Hand-over note: visit to a dam and bridge inspection contractor

They need a tethered underwater inspection vehicle (ROV) that one person can carry and launch, to replace divers on dam faces, piers and harbour walls. They and similar firms would take 40 a year.

**Must fit**
- Through a 500 x 300 mm shaft hatch, tether gear aside; 1.1 m long at most, for their van.
- 17 kg at most, dry.
- Their tether and console: 300 m, 6 mm thick, one optical fibre, no copper.

**Must do**
- Work at 100 m, in fresh and salt water, and be trimmed for either on site.
- Inspect at a slow pace for 4 hours, then be back in the water fully charged within ten minutes, on an open boat in the rain.
- Reach 1.5 m/s, move sideways, and pitch up 45° to look at the underside of beams.
- Send full-HD video from a forward camera, with at least 2,500 lm of light.

**Must survive**
- Being hauled out by the tether: 450 N with the jerk.
- A 200 N snag on the slack tether, without harm to the optical connection.
- Running into concrete: 300 N on the front.
- Being picked up by whatever sticks out. Any outer part must bear the whole weight.

**Safety**
- A stop on the vehicle cuts all drives, and a fault in its wiring must leave them off.
- If the link is lost, the drives stop within 2 seconds.

**Money**
We want to sell at about €50,000, so parts and labour should stay under €15,000. We build underwater instruments in small batches with two fitters. Tooling made only for this product may cost €5,000 in total. The contractor repairs on site with hand tools, so anything that wears or breaks should come off without stripping the vehicle.

---

**Design decisions**

1. **Energy goes on board, in its own housing.** The tether has no copper. A slow dive averages 90 W, so 4 h takes 360 Wh; a 14.8 V, 27 Ah pack holds 400 Wh. One long tube for battery and electronics would save two caps, but every swap would open its seals in the rain. So the battery has its own sealed tube, 84 mm across. It slides out at the stern after one plug and two thumb screws. The screws sit off centre, so it goes in one way only.

2. **All six thrusters stand outside a narrow body.** Two upright thrusters inside it are the alternative. Their 97 mm ducts need 194 mm side by side, and there is 160 mm between the plates. In line they stretch the 960 mm vehicle to about 1,150 mm, over the limit. Outside, the front and rear pairs are toed 30° for sideways thrust and tilted 16° and 12° nose up. The middle pair points 35° nose down for heave. The width is 415 mm.
   - Pitch: with the centre of buoyancy about 23 mm above the centre of mass, 45° takes 15 x 9.81 x 0.023 x sin 45° = 2.4 Nm. The end pairs give 2 x (50 sin 16° + 40 sin 12°) x 0.4 = 18 Nm at full thrust, so a seventh is enough.

3. **The motors run flooded, without gears or shaft seals.** A dry motor would need six rotating seals against 10 bar.
   - Torque: 50 N through the ring between hub and 76 mm propeller takes ideally 50^1.5 / (2 x √(1,000 x 0.00328)) = 98 W in a duct, or 0.27 Nm at 3,500 rpm. At 70% efficiency that is 0.38 Nm. The motor gives 0.35 Nm lasting and 0.5 Nm peak, so full thrust is for bursts.
   - Bearings: two polymer bushes. Thrust bears on a 10 mm flange: 50 N / 58 mm² = 0.9 MPa.
   - One turned aluminium tube carries both stator and bushes, which keeps the 0.5 mm air gap.

4. **Current is rationed.** Six thrusters at 25 A would draw 150 A. The computer holds the sum to 40 A, or 60 A for 10 s. Ahead, that leaves about 250 N x (60/150)^⅔ = 135 N at standstill, and about 100 N lasting. At 1.5 m/s the same power gives about a third less, 90 N and 65 N. Drag at 1.5 m/s, taking the whole 415 x 245 mm front as solid with a coefficient of 1, is 114 N. The real front is partly open: the 180 x 245 mm body and two 97 mm discs for the thrusters make 1,125 N/m² x 0.059 m² = 66 N. Each metre of tether drawn broadside adds 1,125 x 0.006 = 7 N.

5. **The frame is two 10 mm HDPE plates.** Plates of 4 mm aluminium would weigh about 2.9 kg in water, which foam would have to carry; HDPE floats. Cross members sit 2 mm deep in the plates, so the seats locate them and M4 screws hold them.

6. **The housings are aluminium tubes with plug-in caps.** Aluminium also carries heat out. At 100 m the pressure is 1 MPa.
   - The 108 mm tube with its 4 mm wall, counted as endlessly long, buckles at 2 x 69,000/0.89 x (4/104)³ = 8.8 MPa.
   - The rear cap's 8 mm floor sees 1.24 x (41/8)² = 33 MPa, or about 100 MPa at the edge of a hole.
   - Each cap has two O-rings, squeezed 20%. Zinc anodes screw on from outside into blind threads.

7. **The speed controllers are cooled through the rear cap.** They sit in a milled rack bolted to that cap, which the water cools. I estimate 1 K per watt.

8. **The pull and the signal take separate paths.** A 20 mm aluminium bar between the plates takes the strop in a 14 mm waist. At 450 N, 20 mm from the port plate, it sees 450 x 20 x 140/160 / 269 mm³ = 29 MPa. The plate's socket sees 394 N / (20 x 4) = 5 MPa. The slack tether passes the stern panel in a rubber-lined clamp, with a bow of slack behind it, so a snag loads the frame.

9. **The stop fails to off when its lead is cut or wet.** A red button works the main switch through a changeover contact: pulled, it feeds the switch's gates; pushed, it shorts them. A comparator rejects a cut or wet lead. The button's crown lies 6 mm below the rim of its well, so the tether rides over it.

10. **One nose carries the camera and two lamps.** Two 1,500 lm lamps sit 110 mm apart below the camera. One lamp would miss 2,500 lm. Two tenons through the plates take a collision: 300 N / (2 x 172 mm²) = 0.9 MPa. Closed slots would lock them between the plates, so the slots are open to the front edge. Forward, four M4 screws hold the nose: the vehicle hung by it pulls 15.4 x 9.81 = 151 N, which puts 151 / (4 x 4 x 7) = 1.3 MPa on the plates' holes.

11. **Trim is by steel weights on the skids.** Each skid has 23 threaded sockets. Sea water lifts about 15.5 litres by 0.39 kg more; four extra weights, 0.10 kg each in water, answer that.

**Making 40 a year**

- *Thruster shells, propellers, brackets, nose, stop well, tether clamp, socket comb:* sintered PA12. Moulds for the duct, stator base, two cones and two propellers would break the €5,000 limit several times over. Sintering also allows a hollow, flooding duct, which needs openings for the powder.
- *Plates and most cross members:* routed HDPE, with edge threads drilled in jigs. Most screws that come out in service get metal inserts. *Top bars:* sawn acetal.
- *Housing and bearing tubes, caps, rotor bases, pod bodies, tow bar:* turned 6061, hard anodised. *Bezels, reflectors, lens hood:* turned 6061. *Shafts:* ground 316 bar.
- *Controller rack:* milled 6061. *Power and control boards:* etched and assembled FR4.
- *Tray, battery gate, camera plate:* laser-cut 5052. *Tray ring and top cover:* laser-cut ABS and acetal.
- *Floats:* routed rigid foam. *Trim weights:* sawn 316 bar.
- *Bought:* frameless motors, bushes, speed controllers, a stock single-board computer, battery pack, camera, LEDs, wet connectors, windows, O-rings, stop button, strop and A4 screws.

**Leads**

- Thruster leads enter through oval slots and run in clips along the plates to the rear cap. It has nine sockets: six for thrusters, one each for stop, tether and battery.
- Camera and lamp leads fold inside the nose, which gives slack to draw their plugs.
- The camera's connector is smaller and fits no lamp socket.

**Assembly and service**

1. Build the thrusters, the pods and both housings on the bench; vacuum-test the housings.
2. Screw cross members, stern panel and nose to the starboard plate, then close with the port plate.
3. Add the six thrusters from outside and clip their leads.
4. Lower the electronics housing in, screw it to the bulkhead, clamp it and plug it up.
5. Fit floats and cover, pass the tether and shut its clamp, slide in the battery, tie the strop to its bar, pin the tether to it, and trim in a tank.

With cover, fore float, clamps and its two bulkhead screws off and its plugs drawn, the electronics housing lifts straight out.

**Check against the brief**

- Hatch and length: met, 415 x 245 mm of 500 x 300 mm, and 960 mm of 1,100 mm.
- Mass: met, 15 kg, or about 15.4 kg with all leads and 15.9 kg with the sea-water weights, of 17 kg. Carrying and launching by one person is to be tried.
- Tether and console: fibre socket and 6 mm clamp fit; the link is to be tested with their console.
- 100 m: tube and caps hold by calculation, at 1 of 8.8 MPa and 100 of 240 MPa; to be tested in a pressure tank with windows and fittings.
- Fresh and salt water: to be tested in the tank.
- 4 hours: not shown. The mean of 90 W is to be tested, and cold or age may take the 40 Wh to spare; 3.5 Ah cells instead of 3 Ah would give 466 Wh. At full speed, about 40 A, the pack lasts some 40 minutes.
- Ten-minute turnaround: to be tested; it takes a second, charged battery housing, which the costing must include.
- 1.5 m/s: by these sums missed as a lasting speed with the tether out; the vehicle's own 66 N takes all of the lasting 65 N, and four metres of tether broadside, or a drag near 114 N, would be too much even for the surge. The current limits must rise or the drag fall, and then it is to be tested.
- Sideways and 45° pitch: thrust suffices, as at 40 A the end pairs give about 47 N sideways, or 9.6 Nm for the 2.4 Nm; control to be tested.
- Video and light: the camera gives full HD; the picture at the console is to be tested. The LEDs give 3,000 lm; what is left after reflector and window is to be tested, and under 2,500 lm they must be brighter.
- 450 N haul: bar and plates hold by calculation, the bar at about 50 of 240 MPa in the waist's corners, the plates at 5 of 25 MPa; the grip on the tether is to be tested.
- 200 N snag: to be tested; I estimate that the clamp holds 280 N.
- 300 N on the front: tenons hold, bent to about 9 of 45 MPa if one takes it all; the 3 mm shell is to be tested.
- Lifting by an outer part: to be tested on ducts and their inserts, battery handle, stop button, top cover and outer leads.
- Stop: a cut or wet lead cuts the drives, to be tested wet; a crushed one with shorted cores is still to be worked out.
- Lost link: pulses are set to end after 1 s; to be tested.
- Cost and tooling: not costed. Sintered shells, routed plates and stock electronics serve it, but parts and labour must be added up against €15,000, and jigs against €5,000, before release.
- Site repair: open. A thruster must come off to change its propeller or to reach frame screws behind it, so the front pair comes off before the nose. The contractor is to be asked if that will do; if not, the arm screws that face the brackets and those frame screws must move. With the cover off, its three plugs drawn and its four screws out, the nose then draws out forward, and the plates stay together.
- Thruster current disturbs the compass; the computer corrects for it from the measured current. That is only the sum of all six, so the heading is to be tested with each pair running alone.

design.py (build123d, millimetres) builds the pieces and their assembly, and ends with product, the parts list, where each made piece names the folder of its shop programs. Its other words: bodies: what moves as one, the first standing still; joins: how the copies of a body hold; joints: a tree, each at 0 in the pose drawn; holds_by: the pair that keeps a setting, or hand, or load; cables: drawn only; order: each copy with the way it comes from, and how far; show: about six seconds of the product at work; slack: loose by nature, but captive; yearly: how many are made in a year; spec: the ratings, loads, sizes and flows of such a product; drives: what moves each axis; balances: it walks, flies, swims or balances. Part 1 of 4:

FILE: design.py
"""Narrow-body tethered inspection ROV: two side plates, six ducted thrusters, one camera, two lamps.

The nose points to -y, port is +x, the skids stand on z = 0.
"""

import functools
import math

from build123d import *


BASE = (Align.CENTER, Align.CENTER, Align.MIN)
TOP = (Align.CENTER, Align.CENTER, Align.MAX)
SIDES = (1, -1)  # port, starboard
CLEAR = {2.5: 2.9, 3: 3.4, 4: 4.5, 5: 5.5}  # ISO 273 clearance holes
PITCH = {2: 0.4, 2.5: 0.45, 3: 0.5, 4: 0.7, 5: 0.8, 10: 1.5}
LEAD_IN = 0.5

# Side plates, as (y, z)
HEIGHT, PLATE_T, INNER_W = 245, 10, 160
INNER, OUTER = INNER_W / 2, INNER_W / 2 + PLATE_T
TOE_Y, BOW_Y, STERN_Y = 4, 91, 952
PLATE_OUTLINE = [(TOE_Y, 12), (TOE_Y + 19, 0), (STERN_Y - 13, 0), (STERN_Y, 12), (STERN_Y, HEIGHT - 12), (STERN_Y - 13, HEIGHT),
                 (BOW_Y + 15, HEIGHT), (BOW_Y, HEIGHT - 15), (BOW_Y, 79), (TOE_Y, 51)]
PLATE_CORNER_R, PLATE_EDGE_R = 12, 3
SPOT_D, SPOT_DEPTH = 9, 3
HANDHOLD, HANDHOLD_SIZE, HANDHOLD_R = (553, 195), (104, 21), 5
TENON_Z, TENON_H, TENON_T, TENON_SCREW_Z = 132, 30, 6, (102, 162)
LEAD_SLOTS = [((168, 85), (34, 28)), ((517, 77), (32, 22)), ((823, 85), (32, 22))]
TOE_HOLE, TOE_HOLE_D = (45, 35), 6
HOUSING_DEPTH, HOUSING_PLAY, SOCKET_PLAY, HOUSING_R = 2, 0.5, 0.3, 3  # the seats of the cross members
POCKET_DEPTH, POCKET_R = 4, 8
POCKETS = [(216, 290, 72, 172), (312, 416, 72, 172), (648, 780, 40, 212)]  # sizes
GALLERIES, GALLERY_Z = [(56, 350), (362, 552)], (27, 48)
RAIL_Y, RAIL_Z, RAIL_PITCH, RAIL_D, RAIL_BOSS_D, RAIL_DEPTH = 82, 23, 30, 5, 14, 7.5
RAIL_SOCKETS = [*range(16), *range(19, 26)]  # each has an insert

# Stations of the cross members
NOSE_SCREW_Y, BULKHEAD_Y, FRAME_YS, PANEL_Y = 110, 480, (629, 850), 900
BAR_YS, BAR_Z, BAR_SIZE = (122, 583), 231, 12
DECK_YS, DECK_Z = (146, 298, 450), 187
SADDLE_YS, SADDLE_SCREW_Z = (165, 431), 60
FRAME_SCREW_Z = (19, 95)
PANEL_SCREW_Z = (90, 155)
TOW_BAR, TOW_BAR_D, TOW_SEAT = (933, 177), 20, 4  # bar and seat
CLIPS, CLIP_R, CLIP_TAB, CLIP_T, CLIP_PILOT = [(204, 85), (301, 85), (460, 85), (541.5, 77), (610, 131), (792, 85)], 5, 10, 3, 2.3

# Nose sections: y, scoop (half width at its top, its height, half width at its foot), shoulder height, neck (half width, foot), crown
NOSE_FLOOR, NOSE_HALF, NOSE_WALL, NOSE_BACK, NOSE_EDGE_R = 42, 79.8, 3, 115.4, 4  # the gap behind it lets its air out
NOSE_ROWS = [(16, 28, 83, 30, 90, 37, 113, 171), (80, 24, 47, 34, 86, 72, 100, 239), (95, 22, 43, 36, 82, 78.5, 102, 239), (NOSE_BACK, 22, 42.5, 36, 82, 79.4, 102, 239)]
NOSE_RADII = (-10, 14, 16, 12, -18, 13)  # hollow corners are negative
CAMERA_Z, CAMERA_Y, CAMERA_OPENING = 133, 20, (47, 54)
CAMERA_PLATE_W, CAMERA_PLATE_T, CAMERA_PLATE_Y, CAMERA_SCREWS = 38.5, 2, 23, (19, 41)
LAMP_X, LAMP_Z, LAMP_Y, LAMP_RECESS_D, LAMP_RECESS_L = 55, 66, 17, 39, 7

# Pods for camera and lamps, along z from the bezel's face
BEZEL_D, BEZEL_L, BEZEL_LIP, APERTURE_D = 34, 14, 1.5, 23
CAMERA_RING_D, CAMERA_RING_L, CAMERA_GROOVE, GROOVE_LAND = 37, 2.8, (14.8, 1, 0.5), 2.5  # groove: radius, width, depth
CROWN_D, CROWN_H, LUG_W, LUG_R, LAMP_APERTURE_D = 27, 1, 12, 1.6, 20  # the lamp bezel's ring and its four lugs
GLASS_D, GLASS_T = 28, 3
POD_D, POD_END, POD_THREAD, POD_PITCH, POD_RELIEF_D = 32, 52, 30, 1, 28.4
POD_SEAT_D, POD_GLAND = 24, 1.15
POD_BORES, POD_SCREW_X = ((21, 12.5), (15, 41)), 11.8
LED_WIRE_X, LED_WIRE_D, LED_GAP = 5.8, 1.2, 2
GLASS_BACK = BEZEL_LIP + GLASS_T

# Thrusters: z runs from nose to tail through the duct's middle, the pad looks to -x
DUCT_R, THROAT_R, DUCT_HALF, HUB_R = 48.5, 39, 23, 20
PAD_X, PAD_Z, PAD_SQUARE, PAD_KEY = 50.5, 4.5, 19, 10
NOSE_TIP, BASE_FRONT, BASE_BACK, TAIL_TIP = -68, -42, -28, 46
WEB_FRONT, WEB_BACK, BOSS_BACK, BOSS_D, BOSS_PLAY = -35.5, -32, -28.5, 16, 0.3
TUBE_END, TUBE_D, TUBE_FLAT, STATOR_STOP_D = -4.5, 10.96, 4.96, 14
FOOT_R, FOOT_W, FOOT_Z, FOOT_SCREW_Z, FOOT_SEAT_R = 44, 8, (-21, -11), -16, 46.1
CONE_SCREW_R, CONE_GRIP, LEAD_D, LEAD_Z = 15.2, 4, 6, -51
CONE_WALL, CONE_FULL, CONE_LAND, CONE_PLAY = 2.5, 0.74, CONE_SCREW_R - 5, 0.25
CUP_FRONT, CUP_WALL, SPOUT_W, SUMP_X = -56.5, 1.5, 10.4, 5  # the cup in which the lead is potted bridges the collar, and has a sump beyond it
TUNNEL_R, TUNNEL_Z, DOOR_W, DOOR_ANGLE = 7, -44.6, 10.8, 135  # the collar runs under the cup, and comes in by a door in the hub
JACKET_X, TAIL_D, CORE_STARTS = -5, 2.4, ((-1.3, 0.7), (0, -1.4), (1.3, 0.7))  # the jacket's end, and its three cores of 2 mm2 as (y, z) from its middle
SPLICE_D, SPLICE_Z, SPLICE_R, SPLICE_ANGLES = 3, (-43, -35), 12, (-23, 0, 23)  # the sleeved joints to the winding's tails stand in the sump
TAIL_HUB = (7, 20)
DUCT_CELL = [(44.4, -20.6), (46.8, -20), (46.8, -13), (44.8, -2), (44.1, 14), (41.4, 14), (40.6, 9), (40.6, -9), (41.8, -15.5)]
PROP_R, PROP_HUB, PROP_PITCH, BLADES, BLADE_Z, BLADE_ARC = 38, (-27.2, 6), 82, 3, -2.5, 66
SHAFT_D, SHAFT_Z, BUSH_D, BUSH_L, BUSH_FLANGE = 5, (-44, 2.5), 7, 4, 10
STATOR_D, STATOR_BORE, STATOR_Z, ROTOR_D, ROTOR_BORE, ROTOR_Z = 28, 11, (-26, -6), 36, 33, (-26.5, 0.5)
ROTOR_BASE_Z, PROP_SCREW_R, ROTOR_HUB_D, ROTOR_VENT_D, PRESS = (-3.4, 3), 9.5, 11, 5, 0.03
COLLAR_D, COLLAR_L, COLLAR_Z = 10, 6, -43.6

# Thruster stations: y, z, toe (nose inboard), tilt (nose up)
THRUSTERS = {"front": (117, 123, 30, 16), "middle": (510, 120, 0, -35), "rear": (918, 123, -30, 12)}
PAD_RISE = {"front": 17.5, "middle": 7, "rear": 19}  # of the pad's middle over the plate
WEDGE_W, WEDGE_THIN, WEDGE_PEAK, WEDGE_GRIP = 34, -20, 19, 7
WEDGE_HEEL, WEDGE_SCREW_X = {"front": 66, "rear": 72}, {"front": (32, 57), "rear": (38, 63)}
BARREL_D, BARREL_L, BARREL_FLANGE = 6, 9, 12  # of the inserts that hold a bracket
WEDGE_PEG_X, PEG_D, PEG_L = -10, 8, 4
FLAT_Y, FLAT_BOSS_D, FLAT_PEG_Y, FLAT_GRIP = (451, 564), 42, 540, 5
FLAT_SCREWS = [(y, TENON_Z + side * 7) for y in (FLAT_Y[0] + 8, FLAT_Y[1] - 8) for side in SIDES]  # ahead of the duct and behind it

# Cross members, cover and floats
CROSS = INNER + HOUSING_DEPTH  # half the length of a cross member
FRAME_T, EDGE_THREAD = 12, 13
INSERT_HOLE = (5, 11)  # for the M4 inserts of the screws that come out in service
SEAT_CHAMFER, GUIDE_CHAMFER = 4, 2  # they lead the battery home; its nose may hang 4 low
BULKHEAD_Z, BULKHEAD_RING_D, BULKHEAD_BORE = (94, 170), 120, 82
HOUSING_SCREW_X, HOUSING_SCREW_HOLE = 47, 5
FRAME_Z, FRAME_POST, FRAME_TOP, FRAME_WINDOW = (11, 104), 36, 180, (62, 57, 22)
PANEL_FOOT, DRAIN_Z, DRAIN_D, DRAIN_XS = 20, 150, 28, (-48, 0)  # the battery lead's plug passes the middle drain
TETHER_HOLE_X, TETHER_HOLE_D = 46, 20  # the tether's plug passes it, and its clamp then sits in it
CORD_BLOCK, CORD_SPIGOT, CORD_EAR, CORD_MOUNT_X, CORD_SCREW = (8, 26, 16), 8, (12, 5), 16, (9, 9)  # each half of the tether's clamp
LINER_D, LINER_Z, LINER_SQUEEZE = 10, (-5, 13), 0.3  # its rubber liner gives 15% of its wall when the halves meet
LINER_SEAT_D, LINER_RIBS, LINER_RIB_W = 12, (-3, 2.5, 8), 3.5  # three ribs squeeze the liner, which bulges into the room between them
STOP_Z, STOP_BUSH, STOP_HEAD_D, STOP_H = 206, (22, 25), 36, 26.5  # the stop button
WELL_SIZE, WELL_WALL, WELL_FLOOR, WELL_FLANGE, WELL_SCREW_X, STOP_SUNK = (64, 44), 2.5, 4, 3, 42, 6  # its crown lies 6 inside the well's rim, with 14 for a finger on each side
STOP_NOTCHES = ((74, 868), (36, 823))  # width and front of the aft float's notches for the well and the button's lead
SADDLE_FOOT, SADDLE_HALF, CLAMP_SCREW_X, CLAMP_EAR, CLAMP_BAND, CLAMP_SLIT = (54, 66), 70, 62, 30, 8, 1
DECK_L, DECK_EDGE, DECK_NOTCH = 324, 56, (72, 16)  # the housing passes between the rails, its clamps through their notches
COVER_Z, COVER_T, COVER_Y, COVER_SCREW_X, COVER_SLIDE = BAR_Z + BAR_SIZE / 2, 3, (NOSE_BACK + 0.6, PANEL_Y + 6), 50, 2
HATCH_Y, HATCH_SIZE, HATCH_R = 516, (122, 118), 28
FLOAT_SINK, FLOAT_GROOVE = 16, FRAME_T + 1  # how far the aft float drops over its posts
# Floats and weights leave it about 1 N light in fresh water and level, with the centre of buoyancy 23 mm over the centre of mass.
FORE_FLOAT, AFT_FLOAT = (158, 272, 412), (158, 612, 893)  # width, from y, to y
FORE_FLOAT_H, FLOAT_SCREW_X, FLOAT_SCREW_HOLE = 35, 64, 5
WEIGHT_SIZE, WEIGHT_SOCKETS = (80, 30, 6), (10, 13)  # the socket under each weight's first screw
GATE_SIZE, GATE_T, THUMB_SCREW, GATE_INSERT_D, GATE_SCREW_X, GATE_PORT_D = (140, 72), 4, (58, 14), 6, 34, 26
HANDLE_SPAN, HANDLE_Z, HANDLE_D, HANDLE_H, HANDLE_R, HANDLE_COUNTERSINK = 96, -22, 10, 42, 14, 9.2

# Pressure housings
TUBE_WALL, SEAT_STEP, SEAT_L = 4, 1, 26
MOUTH_STEP, MOUTH_L, MOUTH_CONE = 0.7, 8.3, 2  # the O-rings pass the screw holes untouched
MAIN_D, MAIN_L, MAIN_Z, MAIN_BACK = 108, 318, 123, BULKHEAD_Y - PLATE_T / 2
CELL_D, CELL_L, CELL_Z, CELL_FRONT = 84, 264, 72, FRAME_YS[0]
CAP_FLANGE, CAP_L, CAP_WALL, CAP_RIM, CAP_PLAY = 6, 30, 8, 9.5, 0.15
CAP_SCREW_Z, CAP_SCREW_ANGLES, CAP_THREAD, CAP_COUNTERSINK = 12, (90, 210, 330), 6.2, 7.1
GROOVES, GROOVE_W, GROOVE_DEPTH = (17, 23), 4, 2.4  # piston seal for a 3 mm cord, squeezed 20% and filled 74%
PRY_H, PRY_LAND = 2, 0.2  # two notches in each flange take a screwdriver's blade
PORT_D, POWER_PORT_D, PORT_R, POWER_PORT_R, CELL_PORT_R, CELL_VENT_R = 10.2, 16.2, 31, 26, 14, 18.5  # seats for M10 and M16 bulkhead fittings
ANODE_D, ANODE_L, ANODE_GRIP, ANODE_BOSS, BLIND_THREAD = 20, 10, 6, (12, 5), 7.2  # each anode is screwed on a boss, with 3.4 of metal under its blind thread
PENETRATOR_OUT, PENETRATOR_IN, PENETRATOR_NUT = 20, 16, 5
# Wet connectors: stud, flats, nose, height, sleeve, lead. The tether's stands 25 higher, so that fingers get round its sleeve.
LEAD_CONNECTOR, TETHER_CONNECTOR, POWER_CONNECTOR = (10, 14, 12, 14, 15, 6), (10, 14, 12, 39, 17, 6), (16, 19, 18, 18, 23, 10)
CAMERA_CONNECTOR = (10, 14, 10, 14, 13, 6)  # a smaller shell with other poles: the 5 V camera's plug fits no lamp's socket
SLEEVE_GRIP, SLEEVE_PITCH, SLEEVE_L, PLUG_L, ELBOW = 6, 2, 14, 22, (18, 24)
PACK_D, PACK_L, PACK_SOCKET = 75, 209, (-14, 4)  # its XT90 socket, as (x, up)
KEY_AT, KEY_D, KEY_PRESS, KEY_L, KEY_SUNK, KEY_HOLE = (0, -32.5), 3, 0.05, 14, 6, 7  # an insulating dowel in the battery cap keeps the pack from turning
PACK_LOOP = (-30, 20, -20)  # of the socket's cores in the cap's recess: their first heading, their far side and their bottom
PAD_T, PAD_GAP, CUSHION_T, CUSHION_GAP = 5, 3.5, 3, 2  # foam, free and squeezed
CUSHION_D = 76  # the cap's rim meets the seat's chamfer before the cushion can
POWER_LEAD_D, POWER_CORE_D = POWER_CONNECTOR[-1], 4

# Electronics tray
RACK_Y, RACK_SIZE, RACK_THREAD, RACK_HOLES = 405.5, (72, 37, 21), 8, [(side * 32.2, y) for side in SIDES for y in (-11, 11)]
LEG_X, LEG_L, LEG_STEP, LEG_SCREW, LEG_R = (34, 46.5), 34, (43, 14), (42.6, -11), 3.2  # the step clears the tube's bore
ESC_SIZE, ESC_XS = (6, 32, 17), [side * x for x in (25, 15, 5) for side in SIDES]
ESC_R, ESC_PAD, ESC_PAD_GAP, RACK_SILL = 2.5, (5, 26, 1.5), 1.2, 2  # the tray presses each controller down between two sills, through a soft pad
PHASE_XS, PHASE_LOW_XS = [[side * x for x in xs for side in SIDES] for xs in ((25, 17, 9), (22, 16, 10))]  # of the phase plugs under the rack, and of their leads' loops
PHASE_SOCKET_L, PHASE_WAIST, COMB_Y, COMB_T, COMB_H, COMB_EAR, COMB_PLAY, COMB_THREAD = 14, 8, 16, 3, 15.5, 4, 0.3, 7
TRAY_T, TRAY_R, TRAY_HALF, TRAY_FRONT, TRAY_BACK = 2, 2, 46, 180, RACK_Y + RACK_SIZE[1] / 2
TRAY_WINDOW, RING_TAB, RING_SCREW, RING_T, RING_WINDOW = (235, 66, 16), (20, 19), (12, -13), 4, (43, 5)
LOOM_Z, LOOM_SCREW_X, LOOM_SOCKET_L, LOOM_FLANGE = -29, 19, 16, 4  # the front cap's loom plugs into the ring, 37 under the compass
LOOM_D, LOOM_Y, LOOM_COIL = 5, 170, [(20, LOOM_Z), (35, -12), (35, 14), (15, 34), (-15, 34), (-34, 15), (-34, -14), (-2, -14), (0, 2)]  # its coil in the cap's recess, as (x, up)
STANDOFF_L, STANDOFF_D, BOARD_T = 8, 4.2, 1.6
POWER_SIZE, POWER_Y, POWER_HOLES = (88, 112), 297, [(side * 38, y) for side in SIDES for y in (-50, 26)]
CONTROL_SIZE, CONTROL_Y, CONTROL_HOLES = (90, 44), 204, [(side * 40, y) for side in SIDES for y in (-13, 7)]
COMPASS = (0, -18.5)  # at the control board's front edge, 115 ahead of the thruster current's loop
COMPUTER_Y, COMPUTER_SIZE, COMPUTER_HOLES = 246, (56, 85), [(side * 24.5, y) for side in SIDES for y in (3.5, 61.5)]  # Raspberry Pi pattern, 58 x 49
CONVERTER_Y, CONVERTER_SIZE = 407, (44, 28, 15)
# Data plugs: the part in the socket and the part outside, each as width, height, length
RJ45, USB_A, FIBRE_LC = ((11.7, 8, 13), (12, 9, 18)), ((12, 4.5, 9), (15, 7.6, 22)), ((4.5, 4.5, 10), (6, 6, 22))
MR30, XT90, LOOM_PLUG = ((4, 11, 5), (6, 13, 10)), ((19, 8, 8), (21, 10, 14)), ((22, 6, 7), (26, 9, 12))  # phases, pack and loom, likewise
PLUG_GRIP = 0.04  # of a socket's springs on its plug
COMPUTER_RJ45, COMPUTER_USB, COMPUTER_HEADER = (18, 7.6), [(-19, 5.1), (-19, 13.1)], (9, 6)
CONVERTER_RJ45, CONVERTER_LC = (12, 8), (0, 8)
OUTLET_XS = [side * x for x in (36, 21.6, 7.2) for side in SIDES]
PULSE_XS = [side * x for x in (31.1, 23.7, 16.3) for side in SIDES]
INLET_Y, INLET_PITCH, UPRIGHT_PLUG_Y, LAMP_PLUG_X, SENSOR_PLUG_X, LEAK_PLUG_X = -12.4, 10.9, 7, 28, 39.5, -19.2

# Tether
STROP_X, STROP_D, STROP_TOP, LINK_TOP, THIMBLE_TOP = 60, 11.5, 307, 366, 409
WAIST_D, WAIST_W, WAIST_R, WAIST_BLEND, EYE_ROPE_D = 14, 10, 2, 0.8, 9  # of the tow bar, where the strop's eye swings
JAW_W, JAW_L, PIN_D, PIN_IN = 5.4, 12.5, 4, 5  # the link's two jaws and their pins
TETHER_D, TETHER_X, TETHER_Y = 6, 42, 947
GRIP_LAY, GRIP_R, GRIP_FOOT, GRIP_END = 54, 3.1, THIMBLE_TOP + 12, (96, 933, 602)


def sin(angle):
    return math.sin(math.radians(angle))


def cos(angle):
    return math.cos(math.radians(angle))


def polar(r, angle):
    return (r * cos(angle), r * sin(angle))


def rounded(corners):
    """A face through (x, y) or (x, y, radius) corners."""
    with BuildSketch() as outline:
        Polygon(*[c[:2] for c in corners], align=None)
        for c in corners:
            if len(c) > 2 and c[2]:
                fillet(outline.vertices().sort_by_distance((c[0], c[1], 0))[0], c[2])
    face = outline.sketch.face()
    return face if face.normal_at().Z > 0 else -face


def both_sides(half):
    """A symmetric outline from its +x half."""
    return [*half, *[(-c[0], *c[1:]) for c in reversed(half) if c[0]]]


def turned(profile):
    """A solid of revolution about z from (r, z) corners."""
    with BuildPart() as part:
        with BuildSketch(Plane.XZ):
            Polygon(*profile, align=None)
        revolve(axis=Axis.Z)
    return part.part


def sleeve(bore, d, z0, z1):
    return turned([(bore / 2, z0), (d / 2, z0), (d / 2, z1), (bore / 2, z1)])


def rod(at, along, d, length):
    """A round bar or bore from a point along a direction."""
    return Solid.make_cylinder(d / 2, length, Plane(origin=at, z_dir=along))


def tapped(at, along, d, depth):
    """A blind thread with its tap drill's run-on."""
    return rod(at, along, d, depth) + rod(at, along, d - PITCH[d], depth + 2 * PITCH[d])


def drilled(at, along, d, depth):
    """A blind hole with its drill's point."""
    return Plane(origin=at, z_dir=along) * turned([(0, 0), (d / 2, 0), (d / 2, depth), (0, depth + 0.3 * d)])


def foil(chord, thick):
    """A streamlined section from x = 0 to chord."""
    upper = Edge.make_spline([Vector(0, 0), Vector(0.3 * chord, thick / 2), Vector(chord, 0.45)], [Vector(0, 1), Vector(1, -0.15)])
    lower = Edge.make_spline([Vector(0, 0), Vector(0.3 * chord, -thick / 2), Vector(chord, -0.45)], [Vector(0, -1), Vector(1, 0.15)])
    return Face(Wire([upper, Edge.make_line((chord, 0.45), (chord, -0.45)), lower]))


def strut(angle, root, tip):
    """A radial arm between two foil sections, each (radius, leading edge z, chord, thickness)."""
    ends = [Plane(origin=(*polar(r, angle), z), x_dir=(0, 0, 1), z_dir=(*polar(1, angle), 0)) * foil(chord, thick) for r, z, chord, thick in (root, tip)]
    return Solid.make_loft([end.outer_wire() for end in ends], ruled=True)


def thruster_plane(station, side=1):
    y, z, toe, tilt = THRUSTERS[station]
    axis = Vector(side * sin(toe) * cos(tilt), cos(toe) * cos(tilt), -sin(tilt))
    outboard = Vector(side * cos(toe), -sin(toe), 0)
    x = OUTER + PAD_RISE[station] + PAD_X * cos(toe) - PAD_Z * sin(toe) * cos(tilt)
    return Plane(origin=(side * x, y, z), x_dir=outboard, z_dir=axis)


def wedge_plane(station, side=1):
    """On the plate's outer face under the pad; x points to the wedge's thick end."""
    pad = thruster_plane(station, side).from_local_coords((-PAD_X, 0, PAD_Z))
    return Plane(origin=(side * OUTER, pad.Y, pad.Z), x_dir=(0, math.copysign(1, THRUSTERS[station][2]), 0), z_dir=(side, 0, 0))


def on_plate(station, x):
    point = wedge_plane(station).from_local_coords((x, 0, 0))
    return (round(point.Y, 2), round(point.Z, 2))


PAD_HOLES = [(a * PAD_SQUARE / 2, b * PAD_SQUARE / 2) for a in SIDES for b in SIDES]
PAD_PLANE = Plane(origin=(-PAD_X, 0, PAD_Z), x_dir=(0, 0, 1), z_dir=(-1, 0, 0))
FRAME_SCREWS = [*[(y, z) for y in (NOSE_SCREW_Y, BULKHEAD_Y) for z in TENON_SCREW_Z], *[(y, BAR_Z) for y in BAR_YS], *[(y, DECK_Z) for y in DECK_YS],
                *[(y, SADDLE_SCREW_Z) for y in SADDLE_YS], *[(y, z) for y in FRAME_YS for z in FRAME_SCREW_Z], *[(PANEL_Y, z) for z in PANEL_SCREW_Z], TOW_BAR]
MOUNTS = {station: [on_plate(station, x) for x in xs] for station, xs in WEDGE_SCREW_X.items()} | {"middle": FLAT_SCREWS}
HEEL_SCREWS = [at for places in MOUNTS.values() for at in places]
PEG_HOLES = [*[on_plate(station, WEDGE_PEG_X) for station in ("front", "rear")], (FLAT_PEG_Y, TENON_Z)]
CLIP_HOLES = [(y, z - CLIP_TAB) for y, z in CLIPS]
RAIL_HOLES = [(RAIL_Y + k * RAIL_PITCH, RAIL_Z) for k in RAIL_SOCKETS]
WEIGHT_HOLES = [(RAIL_Y + k * RAIL_PITCH, RAIL_Z) for first in WEIGHT_SOCKETS for k in (first, first + 2)]


# ---------------------------------------------------------------- side plates and nose


def plate_outline():
    return rounded([(*c, PLATE_CORNER_R) for c in PLATE_OUTLINE])


def plate_windows():
    with BuildSketch() as windows:
        with Locations(HANDHOLD):
            RectangleRounded(*HANDHOLD_SIZE, HANDHOLD_R)
        for at, size in LEAD_SLOTS:
            with Locations(at):
                SlotOverall(*size)
        with Locations((NOSE_SCREW_Y + (TENON_T + 0.5) / 2, TENON_Z)):  # open to the front edge, so that the nose draws out forward
            RectangleRounded(NOSE_SCREW_Y - BOW_Y + 10, TENON_H + 0.5, (TENON_T + 0.5) / 2, align=(Align.MAX, Align.CENTER))
    return windows.sketch


def plate_pockets():
    """Lightening pockets, and the gallery over the row of sockets for trim weights."""
    with BuildSketch() as gallery:
        for y0, y1 in GALLERIES:
            with Locations(((y0 + y1) / 2, sum(GALLERY_Z) / 2)):
                Rectangle(y1 - y0, GALLERY_Z[1] - GALLERY_Z[0])
        with Locations(*RAIL_HOLES):
            Circle(RAIL_BOSS_D / 2, mode=Mode.SUBTRACT)
        fillet(gallery.vertices(), 4)
    with BuildSketch() as pockets:
        add(gallery.sketch)
        for y0, y1, z0, z1 in POCKETS:
            with Locations(((y0 + y1) / 2, (z0 + z1) / 2)):
                RectangleRounded(y1 - y0, z1 - z0, POCKET_R)
    return pockets.sketch


def plate_housings():
    """Shallow seats that locate the cross members."""
    upright = [(BULKHEAD_Y, PLATE_T, BULKHEAD_Z), (PANEL_Y, PLATE_T, (PANEL_FOOT, COVER_Z)), *[(y, FRAME_T, FRAME_Z) for y in FRAME_YS],
               *[(y, FRAME_T, SADDLE_FOOT) for y in SADDLE_YS], *[(y, BAR_SIZE, (COVER_Z - BAR_SIZE, COVER_Z)) for y in BAR_YS]]
    with BuildSketch() as housings:
        for y, thick, (z0, z1) in upright:
            with Locations((y, (z0 + z1) / 2)):
                RectangleRounded(thick + HOUSING_PLAY, z1 - z0 + 2 * HOUSING_R - 1, HOUSING_R + 0.2)
        with Locations((DECK_YS[1], DECK_Z)):
            RectangleRounded(DECK_L + 2 * HOUSING_R, PLATE_T + HOUSING_PLAY, HOUSING_R + 0.2)
    return housings.sketch


@functools.cache
def make_port_plate():
    """Lies flat: x along the vehicle, y up, the inner face on z = 0."""
    with BuildPart() as plate:
        extrude(plate_outline(), PLATE_T)
        fillet(plate.edges().filter_by(Plane.XY), PLATE_EDGE_R)
        extrude(plate_windows(), PLATE_T, dir=(0, 0, 1), mode=Mode.SUBTRACT)
        extrude(plate_pockets(), POCKET_DEPTH, dir=(0, 0, 1), mode=Mode.SUBTRACT)
        extrude(plate_housings(), HOUSING_DEPTH, dir=(0, 0, 1), mode=Mode.SUBTRACT)
        with Locations(*[(*at, PLATE_T) for at in FRAME_SCREWS]):
            CounterBoreHole(CLEAR[4] / 2, SPOT_D / 2, SPOT_DEPTH)
        with Locations(TOW_BAR):
            Cylinder((TOW_BAR_D + SOCKET_PLAY) / 2, TOW_SEAT, align=BASE, mode=Mode.SUBTRACT)
        with Locations(*HEEL_SCREWS):
            Cylinder(BARREL_D / 2, PLATE_T, align=BASE, mode=Mode.SUBTRACT)
        with Locations(*PEG_HOLES):
            Cylinder(PEG_D / 2, PLATE_T, align=BASE, mode=Mode.SUBTRACT)
        with Locations(TOE_HOLE):
            Cylinder(TOE_HOLE_D / 2, RAIL_DEPTH, align=BASE, mode=Mode.SUBTRACT)
        with Locations(*CLIP_HOLES):
            Cylinder(CLIP_PILOT / 2, RAIL_DEPTH, align=BASE, mode=Mode.SUBTRACT)
        with Locations(*RAIL_HOLES):
            Cylinder(RAIL_D / 2, RAIL_DEPTH, align=BASE, mode=Mode.SUBTRACT)
    return plate.part


def make_starboard_plate():
    with BuildPart() as plate:
        add(make_port_plate())
        mirror(about=Plane.XY, mode=Mode.REPLACE)
    return plate.part


def nose_section(y, scoop_half, scoop_top, scoop_foot, shoulder, neck, neck_foot, crown, inset):
    half = [(scoop_half + inset * 0.7, scoop_top + inset * 1.15), (scoop_foot + inset * 0.7, NOSE_FLOOR + inset), (NOSE_HALF - inset, NOSE_FLOOR + inset),
            (NOSE_HALF - inset, shoulder - inset * 0.6), (neck - inset, neck_foot - inset * 0.6), (neck - inset, crown - inset * 1.3)]
    return (Plane.XZ.offset(-y) * rounded(both_sides([(*c, abs(r - inset)) for c, r in zip(half, NOSE_RADII)]))).outer_wire()


PODS = [(0, CAMERA_Y, CAMERA_Z), *[(side * LAMP_X, LAMP_Y, LAMP_Z) for side in SIDES]]
CAMERA_HOLES = [(a * CAMERA_SCREWS[0] / 2, b * CAMERA_SCREWS[1] / 2) for a in SIDES for b in SIDES]


def make_nose():
    """A printed shell, open to the stern, with a socket for each pod."""
    front = NOSE_ROWS[0][0]
    ledge = CAMERA_PLATE_Y + CAMERA_PLATE_T
    first, second, third, last = NOSE_ROWS
    share = NOSE_WALL / (second[0] - first[0])
    inner_rows = [tuple(a + (b - a) * share for a, b in zip(first, second)), second, third, (NOSE_BACK + 1, *last[1:])]
    room = Solid.make_loft([nose_section(*row, NOSE_WALL) for row in inner_rows], ruled=True)
    for x, y, z in PODS:
        room -= rod((x, front, z), (0, 1, 0), BEZEL_D + 11, y + POD_END + NOSE_WALL - front)
    room -= Plane.XZ.offset(-front) * Pos(0, CAMERA_Z, 0) * Solid.extrude(Face(Wire.make_ellipse(CAMERA_OPENING[0] / 2 + NOSE_WALL, CAMERA_OPENING[1] / 2 + NOSE_WALL)), (0, 0, front - ledge - 7))
    for side in SIDES:
        room -= Pos(side * INNER, NOSE_SCREW_Y + 1, TENON_Z) * Box(26, 16, 76)
    with BuildPart() as nose:
        add(Solid.make_loft([nose_section(*row, 0) for row in NOSE_ROWS], ruled=True))
        fillet(nose.faces().sort_by(Axis.Y)[0].edges(), NOSE_EDGE_R)
        add(room, mode=Mode.SUBTRACT)
        with BuildSketch(Plane.XZ.offset(-ledge)):
            with Locations((0, CAMERA_Z)):
                Ellipse(CAMERA_OPENING[0] / 2, CAMERA_OPENING[1] / 2)
        extrude(amount=ledge, mode=Mode.SUBTRACT)
        for x, z in CAMERA_HOLES:
            add(rod((x, ledge, CAMERA_Z + z), (0, 1, 0), 3, 5), mode=Mode.SUBTRACT)
        for x, y, z in PODS:
            add(rod((x, 0, z), (0, 1, 0), BEZEL_D + 0.6, y + POD_END), mode=Mode.SUBTRACT)
            mouth = Plane(origin=(x, (front + LAMP_RECESS_L if x else ledge) + 1, z), z_dir=(0, -1, 0))
            add(Solid.make_cone(BEZEL_D / 2 + 0.3, BEZEL_D / 2 + 1.3, 1, mouth), mode=Mode.SUBTRACT)  # lead-in
            add(rod((x, y + POD_END, z), (0, 1, 0), 17.5, NOSE_WALL), mode=Mode.SUBTRACT)
            for side in SIDES:
                add(rod((x + side * POD_SCREW_X, y + POD_END, z), (0, 1, 0), CLEAR[2.5], NOSE_WALL), mode=Mode.SUBTRACT)
        for side in SIDES:
            add(rod((side * LAMP_X, front + LAMP_RECESS_L, LAMP_Z), (0, -1, 0), LAMP_RECESS_D, LAMP_RECESS_L + 1), mode=Mode.SUBTRACT)
            with BuildSketch(Plane.YZ.offset(side * (INNER - 6))):
                with Locations((NOSE_SCREW_Y, TENON_Z)):
                    SlotOverall(TENON_H, TENON_T, rotation=90)
            extrude(amount=side * (PLATE_T + 5.7))
            for z in TENON_SCREW_Z:
                add(rod((side * (INNER - 6), NOSE_SCREW_Y, z), (side, 0, 0), 10, 6))
                add(rod((side * INNER, NOSE_SCREW_Y, z), (-side, 0, 0), 5, 14), mode=Mode.SUBTRACT)
    return nose.part


# ---------------------------------------------------------------- thruster shell


def make_duct():
    """A hollow, free-flooding ring of foil section with the mounting pad, four recesses for the motor's arms, and the tail hub on four struts."""
    with BuildPart() as cell:
        add(turned(DUCT_CELL))
        with PolarLocations(FOOT_R, 4):
            with Locations((0, 0, FOOT_Z[1] + 2)):
                Box(12, FOOT_W + 5, 16, align=TOP, mode=Mode.SUBTRACT)
        with Locations(PAD_PLANE):
            Box(2 * DUCT_HALF + 12, PAD_SQUARE + 12, 16, align=TOP, mode=Mode.SUBTRACT)
    with BuildPart() as duct:
        with BuildSketch(Plane.XZ):
            with BuildLine():
                lip, tail = (46, -DUCT_HALF), (43.6, DUCT_HALF)
                RadiusArc(lip, (DUCT_R, -DUCT_HALF + 2.5), -2.5)
                Line((DUCT_R, -DUCT_HALF + 2.5), (DUCT_R, -13))
                Spline((DUCT_R, -13), (46.4, -1), (45.6, 17), tail, tangents=[(0, 1), (-1, 0.2)])
                Spline(tail, (41.2, 20), (THROAT_R, 9), tangents=[(-1, -0.2), (0, -1)])
                Line((THROAT_R, 9), (THROAT_R, -9))
                Spline((THROAT_R, -9), (41.3, -19), lip, tangents=[(0, -1), (1, 0)])
            make_face()
        revolve(axis=Axis.Z)
        add(cell.part, mode=Mode.SUBTRACT)
        with BuildSketch(PAD_PLANE):
            RectangleRounded(PAD_SQUARE + 9, PAD_SQUARE + 9, 4.5)
        extrude(amount=-9.5)
        with Locations(PAD_PLANE):
            Box(PAD_KEY + 0.4, PAD_KEY + 0.4, 1.3, align=TOP, mode=Mode.SUBTRACT)
            with Locations(*PAD_HOLES):
                Cylinder(2, 7, align=TOP, mode=Mode.SUBTRACT)
        add(turned([(1.7, TAIL_HUB[1] - 3), (HUB_R - 2.5, TAIL_HUB[1] - 3), (HUB_R - 2.5, TAIL_HUB[0]), (HUB_R, TAIL_HUB[0]), (HUB_R, TAIL_HUB[1]), (1.7, TAIL_HUB[1])]))
        with Locations((0, 0, TAIL_HUB[1])):
            with Locations((10, 0), (0, 13), (0, -13)):
                Hole(2.2, 3)  # one takes the tail cone's peg, two flood it
        for angle in (45, 135, 225, 315):
            add(strut(angle, (HUB_R - 1, TAIL_HUB[0] + 1, 11, 3.4), (THROAT_R + 2.5, TAIL_HUB[0] + 1, 10, 3.4)))
        with PolarLocations(0, 4):
            with Locations((FOOT_R - 4.85, 0, FOOT_Z[1])):
                Box(10, FOOT_W + 0.4, 14, align=TOP, mode=Mode.SUBTRACT)
        for angle in (0, 90, 270):  # these let powder and air out and the water in
            with Locations(Pos(*polar(THROAT_R + 2, angle), FOOT_Z[1]) * Rot(0, 0, angle)):
                Box(6, 4, 3, align=BASE, mode=Mode.SUBTRACT)
            add(rod((*polar(THROAT_R - 1, angle), TAIL_HUB[0] + 4.5), (*polar(1, angle), 0), 3.5, 4.5), mode=Mode.SUBTRACT)
        for angle in (0, 90, 180, 270):
            way = (*polar(1, angle), 0)
            add(rod((*polar(FOOT_R, angle), FOOT_SCREW_Z), way, 2.5, 6), mode=Mode.SUBTRACT)
            add(rod((*polar(FOOT_SEAT_R, angle), FOOT_SCREW_Z), way, 5, 4), mode=Mode.SUBTRACT)
    return duct.part


def core_corners(k):
    """One core of the lead: from the jacket's end over the collar to its joint."""
    (y, z), at = CORE_STARTS[k], polar(SPLICE_R, SPLICE_ANGLES[k])
    return [(JACKET_X, y, LEAD_Z + z), (*at, LEAD_Z + z), (*at, SPLICE_Z[0])]


def cup_shape(inset, sump_end):
    """The cup's outside, or with an inset its room: a tray that follows the nose cone's hollow, and the sump."""
    gap = CONE_WALL + CONE_PLAY + inset
    r, width = HUB_R - gap, 2 * (CONE_LAND - CONE_PLAY - inset)
    with BuildPart() as cup:
        add(ogive(r, BASE_FRONT, NOSE_TIP + gap + inset / 3, CONE_FULL))
        with Locations((0, 0, BASE_FRONT)):
            Cylinder(r if inset else HUB_R - 1, sump_end - BASE_FRONT, align=BASE)
        with Locations((0, 0, CUP_FRONT)):
            Box(2 * HUB_R, width, sump_end - CUP_FRONT, align=BASE, mode=Mode.INTERSECT)
        with Locations((0, 0, TUNNEL_Z - inset)):
            Cylinder(TUNNEL_R + inset, HUB_R, align=BASE, mode=Mode.SUBTRACT)
            with Locations((SUMP_X - CUP_WALL + inset, 0)):
                Box(2 * HUB_R, 2 * HUB_R, HUB_R, align=(Align.MAX, Align.CENTER, Align.MIN), mode=Mode.SUBTRACT)
    return cup.part


def cup_room():
    """What the epoxy fills: the cup, its sump down through the web, and the lead's hole in the spout."""
    return cup_shape(CUP_WALL, WEB_BACK) + rod((JACKET_X, 0, LEAD_Z), (-1, 0, 0), LEAD_D + 1, HUB_R)


def spout_block(play=0.0):
    return Pos(-HUB_R - 1, 0, BASE_FRONT) * Box(HUB_R / 2 + 1, SPOUT_W + 2 * play, BASE_FRONT - CUP_FRONT + play, align=(Align.MIN, Align.CENTER, Align.MAX))


def door_block(width, front, back):
    return Rot(0, 0, DOOR_ANGLE) * Pos(0, 0, front) * Box(HUB_R + 1, width, back - front, align=(Align.MIN, Align.CENTER, Align.MIN))


def make_stator_base():
    """The hub on four swept arms, with a keyed boss for the bearing tube and a cup in which the lead and its three joints are potted."""
    rim, seat = HUB_R - 2.5, (TUBE_D + BOSS_PLAY) / 2
    cup = cup_shape(0, WEB_FRONT) + (spout_block() & ogive(HUB_R, BASE_FRONT, NOSE_TIP, CONE_FULL))
    room, door = cup_room(), door_block(DOOR_W, TUNNEL_Z, WEB_FRONT)
    with BuildPart() as base:
        add(turned([(seat, WEB_FRONT), (rim, WEB_FRONT), (rim, BASE_FRONT), (HUB_R, BASE_FRONT), (HUB_R, BASE_BACK), (rim, BASE_BACK), (rim, WEB_BACK),
                    (BOSS_D / 2, WEB_BACK), (BOSS_D / 2, BOSS_BACK), (seat + LEAD_IN, BOSS_BACK), (seat, BOSS_BACK - LEAD_IN)]))
        with Locations((TUBE_FLAT + BOSS_PLAY / 2 + 0.6, 0, WEB_FRONT)):
            Box(1.2, TUBE_D / 2, BOSS_BACK - LEAD_IN - WEB_FRONT, align=BASE)  # keys the tube
        add(cup)
        for angle in (0, 90, 180, 270):
            add(strut(angle, (HUB_R - 1.2, BASE_FRONT + 0.5, 12.6, 5.2), (THROAT_R + 1.5, FOOT_Z[0] + 0.5, 9, 4.6)))
            add(strut(angle, (THROAT_R - 3, FOOT_Z[0] - 3.6, 9, 4), (THROAT_R + 1.8, FOOT_Z[0] + 0.3, 9.4, FOOT_W - 0.2)))  # its blend into the duct
        with PolarLocations(0, 4):
            with Locations((FOOT_R - 2.4, 0, FOOT_Z[1])):
                Box(4.8, FOOT_W, FOOT_Z[1] - FOOT_Z[0], align=TOP)
        for angle in (0, 90, 180, 270):
            add(rod((*polar(FOOT_R, angle), FOOT_SCREW_Z), (*polar(-1, angle), 0), 1.75, 4.8), mode=Mode.SUBTRACT)
        with Locations(*[(0, side * CONE_SCREW_R, BASE_FRONT) for side in SIDES]):
            Cylinder(4, BASE_BACK - BASE_FRONT - 2, align=BASE)
        with Locations(*[(0, side * (CONE_SCREW_R + 1.5), BASE_FRONT) for side in SIDES]):
            Box(8, 3, BASE_BACK - BASE_FRONT - 2, align=BASE)
        with Locations(*[(0, side * CONE_SCREW_R, BASE_FRONT) for side in SIDES]):
            Cylinder(2, 7.5, align=BASE, mode=Mode.SUBTRACT)
        add(room, mode=Mode.SUBTRACT)
        add(door, mode=Mode.SUBTRACT)  # for washer, collar and key
    return base.part


def tube_outside():
    r, stop = TUBE_D / 2, STATOR_STOP_D / 2
    return [(r - LEAD_IN, TUBE_END), (r, TUBE_END - LEAD_IN), (r, STATOR_Z[0]), (stop, STATOR_Z[0]), (stop, BOSS_BACK), (r, BOSS_BACK), (r, WEB_FRONT + LEAD_IN), (r - LEAD_IN, WEB_FRONT)]


def make_bearing_tube():
    """The stator's seat and the bushes' bore share one axis, which keeps the motor's air gap."""
    bush = BUSH_D / 2
    with BuildPart() as tube:
        add(turned([*tube_outside(), (bush + 0.3, WEB_FRONT), (bush, WEB_FRONT + 0.3), (bush, TUBE_END - 0.3), (bush + 0.3, TUBE_END)]))
        with Locations((0, TUBE_FLAT + 2, WEB_FRONT)):
            Box(STATOR_STOP_D, 4, TUBE_END - WEB_FRONT, align=BASE, mode=Mode.SUBTRACT)
    return tube.part


def ogive(r, foot, tip, fullness):
    """A streamlined cone from radius r at z = foot to a rounded tip."""
    way = math.copysign(1, tip - foot)
    with BuildPart() as cone:
        with BuildSketch(Plane.XZ):
            with BuildLine():
                Spline((r, foot), (r * fullness, foot + 0.62 * (tip - foot)), (0, tip), tangents=[(0, way), (-1, 0)], tangent_scalars=[1, 0.6])
                Polyline((0, tip), (0, foot), (r, foot))
            make_face()
        revolve(axis=Axis.Z)
    return cone.part


def make_nose_cone():
    """Covers the potting cup; its tab shuts the collar's door, but for a notch that flushes the motor."""
    room = ogive(HUB_R - CONE_WALL, BASE_FRONT, NOSE_TIP + CONE_WALL, CONE_FULL) & Box(2 * HUB_R, 2 * CONE_LAND, -2 * NOSE_TIP)
    notch = spout_block(CONE_PLAY)
    tab = sleeve(2 * (HUB_R - CONE_WALL), 2 * HUB_R, BASE_FRONT, WEB_FRONT) & door_block(DOOR_W - 2 * CONE_PLAY, BASE_FRONT, WEB_FRONT - CONE_PLAY)
    flush = door_block(4.4, WEB_FRONT - 3.6, WEB_FRONT)
    with BuildPart() as cone:
        add(ogive(HUB_R, BASE_FRONT, NOSE_TIP, CONE_FULL))
        add(room, mode=Mode.SUBTRACT)
        for side in SIDES:
            add(rod((0, side * CONE_SCREW_R, BASE_FRONT), (0, 0, -1), CLEAR[3], CONE_GRIP), mode=Mode.SUBTRACT)
            add(rod((0, side * CONE_SCREW_R, BASE_FRONT - CONE_GRIP), (0, 0, -1), 6.2, 20), mode=Mode.SUBTRACT)
        add(notch, mode=Mode.SUBTRACT)
        add(tab)
        add(flush, mode=Mode.SUBTRACT)
    return cone.part


def make_tail_cone():
    foot = TAIL_HUB[1]
    with BuildPart() as cone:
        add(ogive(HUB_R, foot, TAIL_TIP, 0.64))
        add(ogive(HUB_R - 2.5, foot, TAIL_TIP - 3, 0.64), mode=Mode.SUBTRACT)
        with Locations((0, 0, foot)):
            Cylinder(4, TAIL_TIP - foot - 2.5, align=BASE)
            Cylinder(2, 8, align=BASE, mode=Mode.SUBTRACT)
        add(rod((10, 0, foot), (0, 0, 1), 6, 14))
        add(rod((10, 0, foot), (0, 0, -1), 4, 2.5))  # clocking peg
    return cone.part


def blade_section(r, arc, thick):
    """A lens section at radius r, set to the propeller's pitch, laid on the plane that meets that radius at the blade's two edges."""
    angle = math.degrees(math.atan(PROP_PITCH / (2 * math.pi * r)))
    half = r * sin(arc / 2) / cos(angle)
    with BuildSketch(Plane(origin=(r * cos(arc / 2), 0, BLADE_Z), x_dir=(0, cos(angle), sin(angle)), z_dir=(1, 0, 0))) as section:
        with BuildLine():
            ThreePointArc((-half, 0.45), (0, thick / 2), (half, 0.45))
            Line((half, 0.45), (half, -0.45))
            ThreePointArc((half, -0.45), (0, -thick / 2), (-half, -0.45))
            Line((-half, -0.45), (-half, 0.45))
        make_face()
    return section.sketch.face().outer_wire()

@functools.cache
def make_right_propeller():
    """A cup that slips over the rotor, with three blades."""
    blade = Solid.make_loft([blade_section(r, arc, thick) for r, arc, thick in ((18, 76, 3.6), (28, BLADE_ARC, 2.6), (38, 58, 1.8), (45, 52, 1.4))])
    blade &= rod((0, 0, PROP_HUB[0]), (0, 0, 1), 2 * PROP_R, 40)
    with BuildPart() as propeller:
        with Locations((0, 0, PROP_HUB[0])):
            Cylinder(HUB_R, PROP_HUB[1] - PROP_HUB[0], align=BASE)
        with PolarLocations(0, BLADES):
            add(blade)
        bore = ROTOR_D / 2 + 0.2
        add(turned([(0, PROP_HUB[0]), (bore + LEAD_IN, PROP_HUB[0]), (bore, PROP_HUB[0] + LEAD_IN), (bore, ROTOR_BASE_Z[1]), (0, ROTOR_BASE_Z[1])]), mode=Mode.SUBTRACT)
        with Locations((0, 0, PROP_HUB[1])):
            with PolarLocations(PROP_SCREW_R, 2):
                Hole(CLEAR[3] / 2, 4)
            with PolarLocations(PROP_SCREW_R, 2, 90):
                Hole(ROTOR_VENT_D / 2, 4)  # over the rotor base's vents: water flows through the motor
    return propeller.part


def make_left_propeller():
    with BuildPart() as propeller:
        add(make_right_propeller())
        mirror(about=Plane.XZ, mode=Mode.REPLACE)
    return propeller.part


def wedge_bracket(station, side):
    """Toes a front or a rear thruster; the turn of its four holes sets the tilt. Its foot stands on z = 0 and is screwed on from outside."""
    thin, peak, heel = WEDGE_THIN, WEDGE_PEAK, WEDGE_HEEL[station]
    rise, slope = PAD_RISE[station], abs(math.tan(math.radians(THRUSTERS[station][2])))
    seat = wedge_plane(station, side).location.inverse() * thruster_plane(station, side).location * PAD_PLANE.location * Rot(180, 0, 0)
    with BuildPart() as wedge:
        extrude(Plane.XZ * rounded([(thin, 0), (heel, 0), (heel, 11, 8), (peak, rise + peak * slope, 6), (thin, rise + thin * slope, 2)]), WEDGE_W / 2, both=True)
        with Locations(seat):
            Box(PAD_KEY, PAD_KEY, 1, align=BASE)
            with Locations(*PAD_HOLES):
                Cylinder(CLEAR[3] / 2, WEDGE_GRIP, align=TOP, mode=Mode.SUBTRACT)
            with Locations(*[(*at, -WEDGE_GRIP) for at in PAD_HOLES]):
                Cylinder(3.1, 30, align=TOP, mode=Mode.SUBTRACT)
        for x in WEDGE_SCREW_X[station]:
            add(rod((x, 0, 0), (0, 0, 1), CLEAR[4], WEDGE_GRIP), mode=Mode.SUBTRACT)
            add(rod((x, 0, WEDGE_GRIP), (0, 0, 1), SPOT_D, 30), mode=Mode.SUBTRACT)
        with Locations((WEDGE_PEG_X, 0)):
            Cylinder(PEG_D / 2 - 0.15, PEG_L, align=TOP)
        chamfer(wedge.edges().sort_by(Axis.Z)[0], LEAD_IN)
    return wedge.part


def make_port_front_bracket():
    return wedge_bracket("front", 1)


def make_starboard_front_bracket():
    return wedge_bracket("front", -1)


def make_port_rear_bracket():
    return wedge_bracket("rear", 1)


def make_starboard_rear_bracket():
    return wedge_bracket("rear", -1)


@functools.cache
def make_port_middle_bracket():
    """Carries the middle thruster, and is screwed on from outside at both ends; drawn like the side plate, its foot on z = 0."""
    pad, tilt, thick = on_plate("middle", 0), THRUSTERS["middle"][3], PAD_RISE["middle"]
    with BuildPart() as bracket:
        with BuildSketch():
            with Locations((sum(FLAT_Y) / 2, TENON_Z)):
                RectangleRounded(FLAT_Y[1] - FLAT_Y[0], TENON_H - 2, 3)
            with Locations(pad):
                Circle(FLAT_BOSS_D / 2)
        extrude(amount=thick)
        with Locations(Pos(*pad, thick) * Rot(0, 0, -tilt)):
            Box(PAD_KEY, PAD_KEY, 1, align=BASE)
            with Locations(*PAD_HOLES):
                Cylinder(CLEAR[3] / 2, thick, align=TOP, mode=Mode.SUBTRACT)
            with Locations(*[(*at, -FLAT_GRIP) for at in PAD_HOLES]):
                Cylinder(3.1, thick - FLAT_GRIP, align=TOP, mode=Mode.SUBTRACT)
        with Locations(*FLAT_SCREWS):
            Cylinder(CLEAR[4] / 2, thick, align=BASE, mode=Mode.SUBTRACT)
        with Locations(PEG_HOLES[-1]):
            Cylinder(PEG_D / 2 - 0.15, PEG_L, align=TOP)
        chamfer(bracket.edges().sort_by(Axis.Z)[0], LEAD_IN)
    return bracket.part


def make_starboard_middle_bracket():
    with BuildPart() as bracket:
        add(make_port_middle_bracket())
        mirror(about=Plane.XY, mode=Mode.REPLACE)
    return bracket.part


ROTOR_BASE_BORE = SHAFT_D - PRESS


def rotor_base_profile():
    front, back = ROTOR_BASE_Z
    spigot = (ROTOR_BORE + PRESS) / 2
    return [(ROTOR_HUB_D / 2, front), (ROTOR_HUB_D / 2, front + 0.9), (spigot - 0.4, front + 0.9), (spigot, front + 1.3), (spigot, ROTOR_Z[1]), (ROTOR_D / 2, ROTOR_Z[1]), (ROTOR_D / 2, back)]


def make_rotor_base():
    """Joins shaft, magnet ring and propeller."""
    front, back = ROTOR_BASE_Z
    with BuildPart() as base:
        add(turned([(ROTOR_BASE_BORE / 2, front), *rotor_base_profile(), (ROTOR_BASE_BORE / 2, back)]))
        with Locations((0, 0, back)):
            with PolarLocations(PROP_SCREW_R, 2):
                Hole(1.5)
            with PolarLocations(PROP_SCREW_R, 2, 90):
                Hole(ROTOR_VENT_D / 2)
    return base.part


def make_shaft():
    """Ground bar."""
    with BuildPart() as shaft:
        with Locations((0, 0, SHAFT_Z[0])):
            Cylinder(SHAFT_D / 2, SHAFT_Z[1] - SHAFT_Z[0], align=BASE)
        chamfer(shaft.edges().filter_by(GeomType.CIRCLE), LEAD_IN)
    return shaft.part


# ---------------------------------------------------------------- cross members: they lie flat, x across the vehicle and y up


def edge_threads(heights, thick):
    """Where the side plates' screws enter a cross member: place, direction, size, depth."""
    return [((side * CROSS, y, thick / 2), (-side, 0, 0), 4, EDGE_THREAD) for side in SIDES for y in heights]


def top_inserts(x, y, thick):
    return [((side * x, y, thick / 2), (0, -1, 0), *INSERT_HOLE) for side in SIDES]


BULKHEAD_THREADS = edge_threads(TENON_SCREW_Z, PLATE_T)
FRAME_THREADS = edge_threads(FRAME_SCREW_Z, FRAME_T)
PANEL_THREADS, PANEL_INSERTS = edge_threads(PANEL_SCREW_Z, PLATE_T), top_inserts(COVER_SCREW_X, COVER_Z, PLATE_T)
SADDLE_THREADS, SADDLE_INSERTS = edge_threads([SADDLE_SCREW_Z], FRAME_T), top_inserts(CLAMP_SCREW_X, MAIN_Z - CLAMP_SLIT / 2, FRAME_T)
DECK_THREADS = edge_threads([y - DECK_YS[1] for y in DECK_YS], PLATE_T)[:len(DECK_YS)]


def cross_member(outline, thick, threads=(), inserts=()):
    with BuildPart() as member:
        extrude(outline, thick, dir=(0, 0, 1))
        for hole in threads:
            add(tapped(*hole), mode=Mode.SUBTRACT)
        for hole in inserts:
            add(drilled(*hole), mode=Mode.SUBTRACT)
    return member.part


def bulkhead_outline():
    with BuildSketch() as outline:
        with Locations((0, sum(BULKHEAD_Z) / 2)):
            Rectangle(2 * CROSS, BULKHEAD_Z[1] - BULKHEAD_Z[0])
        with Locations((0, MAIN_Z)):
            Circle(BULKHEAD_RING_D / 2)
        fillet([v for v in outline.vertices() if abs(v.X) < CROSS - 1 and round(v.Y, 3) == BULKHEAD_Z[0]], 6)
        with Locations((0, MAIN_Z)):
            Circle(BULKHEAD_BORE / 2, mode=Mode.SUBTRACT)
            Rectangle(BULKHEAD_BORE, BULKHEAD_RING_D, align=(Align.CENTER, Align.MIN), mode=Mode.SUBTRACT)
        fillet([v for v in outline.vertices() if abs(v.X) < CROSS - 1 and round(v.Y, 3) == BULKHEAD_Z[1]], 4)
    return outline.sketch


def make_bulkhead():
    """Ties the plates amidships and takes the rear cap's two screws; the cap's sockets drop into its notch."""
    with BuildPart() as bulkhead:
        add(cross_member(bulkhead_outline(), PLATE_T, BULKHEAD_THREADS))
        with Locations(*[(side * HOUSING_SCREW_X, MAIN_Z) for side in SIDES]):
            Hole(HOUSING_SCREW_HOLE / 2)
    return bulkhead.part


def frame_outline(bore):
    x, z, d = FRAME_WINDOW
    with BuildSketch() as outline:
        add(rounded(both_sides([(CROSS, FRAME_Z[0]), (CROSS, FRAME_Z[1]), (FRAME_POST, FRAME_Z[1] + 10, 12), (FRAME_POST, FRAME_TOP, 3)])))
        with Locations((0, CELL_Z)):
            Circle(bore / 2, mode=Mode.SUBTRACT)
        with Locations(*[(side * x, z) for side in SIDES]):
            SlotOverall(2.2 * d, d, rotation=90, mode=Mode.SUBTRACT)
        with Locations((0, (CELL_Z + CELL_D / 2 + FRAME_TOP) / 2)):
            RectangleRounded(2 * FRAME_POST - 24, FRAME_TOP - CELL_Z - CELL_D / 2 - 24, 8, mode=Mode.SUBTRACT)
    return outline.sketch


CELL_BORE, CELL_STOP_D, CELL_RECESS = CELL_D + 1, CUSHION_D - 14, FRAME_T / 2 + CUSHION_GAP


def battery_mouth(size):
    """The chamfer of a battery bore, on the aft face."""
    return Solid.make_cone(CELL_BORE / 2 + size, CELL_BORE / 2, size, Plane(origin=(0, CELL_Z, 0)))


def make_stop_frame():
    """The battery's nose seats in its recess, on the cushion."""
    with BuildPart() as frame:
        add(cross_member(frame_outline(CELL_STOP_D), FRAME_T, FRAME_THREADS))
        with Locations((0, CELL_Z)):
            Cylinder(CELL_BORE / 2, CELL_RECESS, align=BASE, mode=Mode.SUBTRACT)
        add(battery_mouth(SEAT_CHAMFER), mode=Mode.SUBTRACT)
    return frame.part


def make_guide_frame():
    with BuildPart() as frame:
        add(cross_member(frame_outline(CELL_BORE), FRAME_T, FRAME_THREADS))
        add(battery_mouth(GUIDE_CHAMFER), mode=Mode.SUBTRACT)
    return frame.part


THUMB_SCREWS = [(side * THUMB_SCREW[0], THUMB_SCREW[1]) for side in SIDES]


CORD_MOUNTS = [(TETHER_HOLE_X + side * CORD_MOUNT_X, DRAIN_Z) for side in SIDES]
WELL_THREADS = [((side * WELL_SCREW_X, STOP_Z, 0), (0, 0, 1), 4, PLATE_T) for side in SIDES]
WELL_DEPTH = STOP_H + STOP_SUNK - WELL_FLANGE  # from the panel's face to the well's floor


def well_size(wall):
    return [size + 2 * wall for size in WELL_SIZE]


def panel_outline():
    with BuildSketch() as outline:
        with Locations((0, (PANEL_FOOT + COVER_Z) / 2)):
            Rectangle(2 * CROSS, COVER_Z - PANEL_FOOT)
        with Locations((0, CELL_Z)):
            Circle(CELL_BORE / 2, mode=Mode.SUBTRACT)
        with Locations(*[(x, DRAIN_Z) for x in DRAIN_XS]):
            Circle(DRAIN_D / 2, mode=Mode.SUBTRACT)
        with Locations((TETHER_HOLE_X, DRAIN_Z)):
            Circle(TETHER_HOLE_D / 2, mode=Mode.SUBTRACT)
        with Locations((0, STOP_Z)):
            SlotOverall(*well_size(WELL_WALL + SOCKET_PLAY), mode=Mode.SUBTRACT)
    return outline.sketch


def make_stern_panel():
    with BuildPart() as panel:
        add(cross_member(panel_outline(), PLATE_T, [*PANEL_THREADS, *WELL_THREADS], PANEL_INSERTS))
        add(battery_mouth(GUIDE_CHAMFER), mode=Mode.SUBTRACT)
        with Locations(*[(x, CELL_Z + up) for x, up in THUMB_SCREWS]):
            Hole(GATE_INSERT_D / 2)
        with Locations(*CORD_MOUNTS):
            Hole(INSERT_HOLE[0] / 2)
    return panel.part


def make_stop_well():
    """Sinks the stop button into the stern panel, so that strop and tether ride over its rim. The flange lies on z = 0."""
    with BuildPart() as well:
        with BuildSketch():
            SlotOverall(2 * WELL_SCREW_X + 14, well_size(2 * WELL_WALL)[1])
        extrude(amount=WELL_FLANGE)
        with BuildSketch():
            SlotOverall(*well_size(WELL_WALL))
        extrude(amount=-WELL_DEPTH - WELL_FLOOR)
        chamfer(well.faces().sort_by(Axis.Z)[0].edges(), 1)
        with BuildSketch(Plane.XY.offset(-WELL_DEPTH)):
            SlotOverall(*WELL_SIZE)
        extrude(amount=WELL_DEPTH + WELL_FLANGE, mode=Mode.SUBTRACT)
        fillet(well.faces().sort_by(Axis.Z)[-1].edges(), 1.5)
        Hole((STOP_BUSH[0] + SOCKET_PLAY) / 2)
        with GridLocations(2 * WELL_SCREW_X, 0, 2, 1):
            Hole(CLEAR[4] / 2)
    return well.part
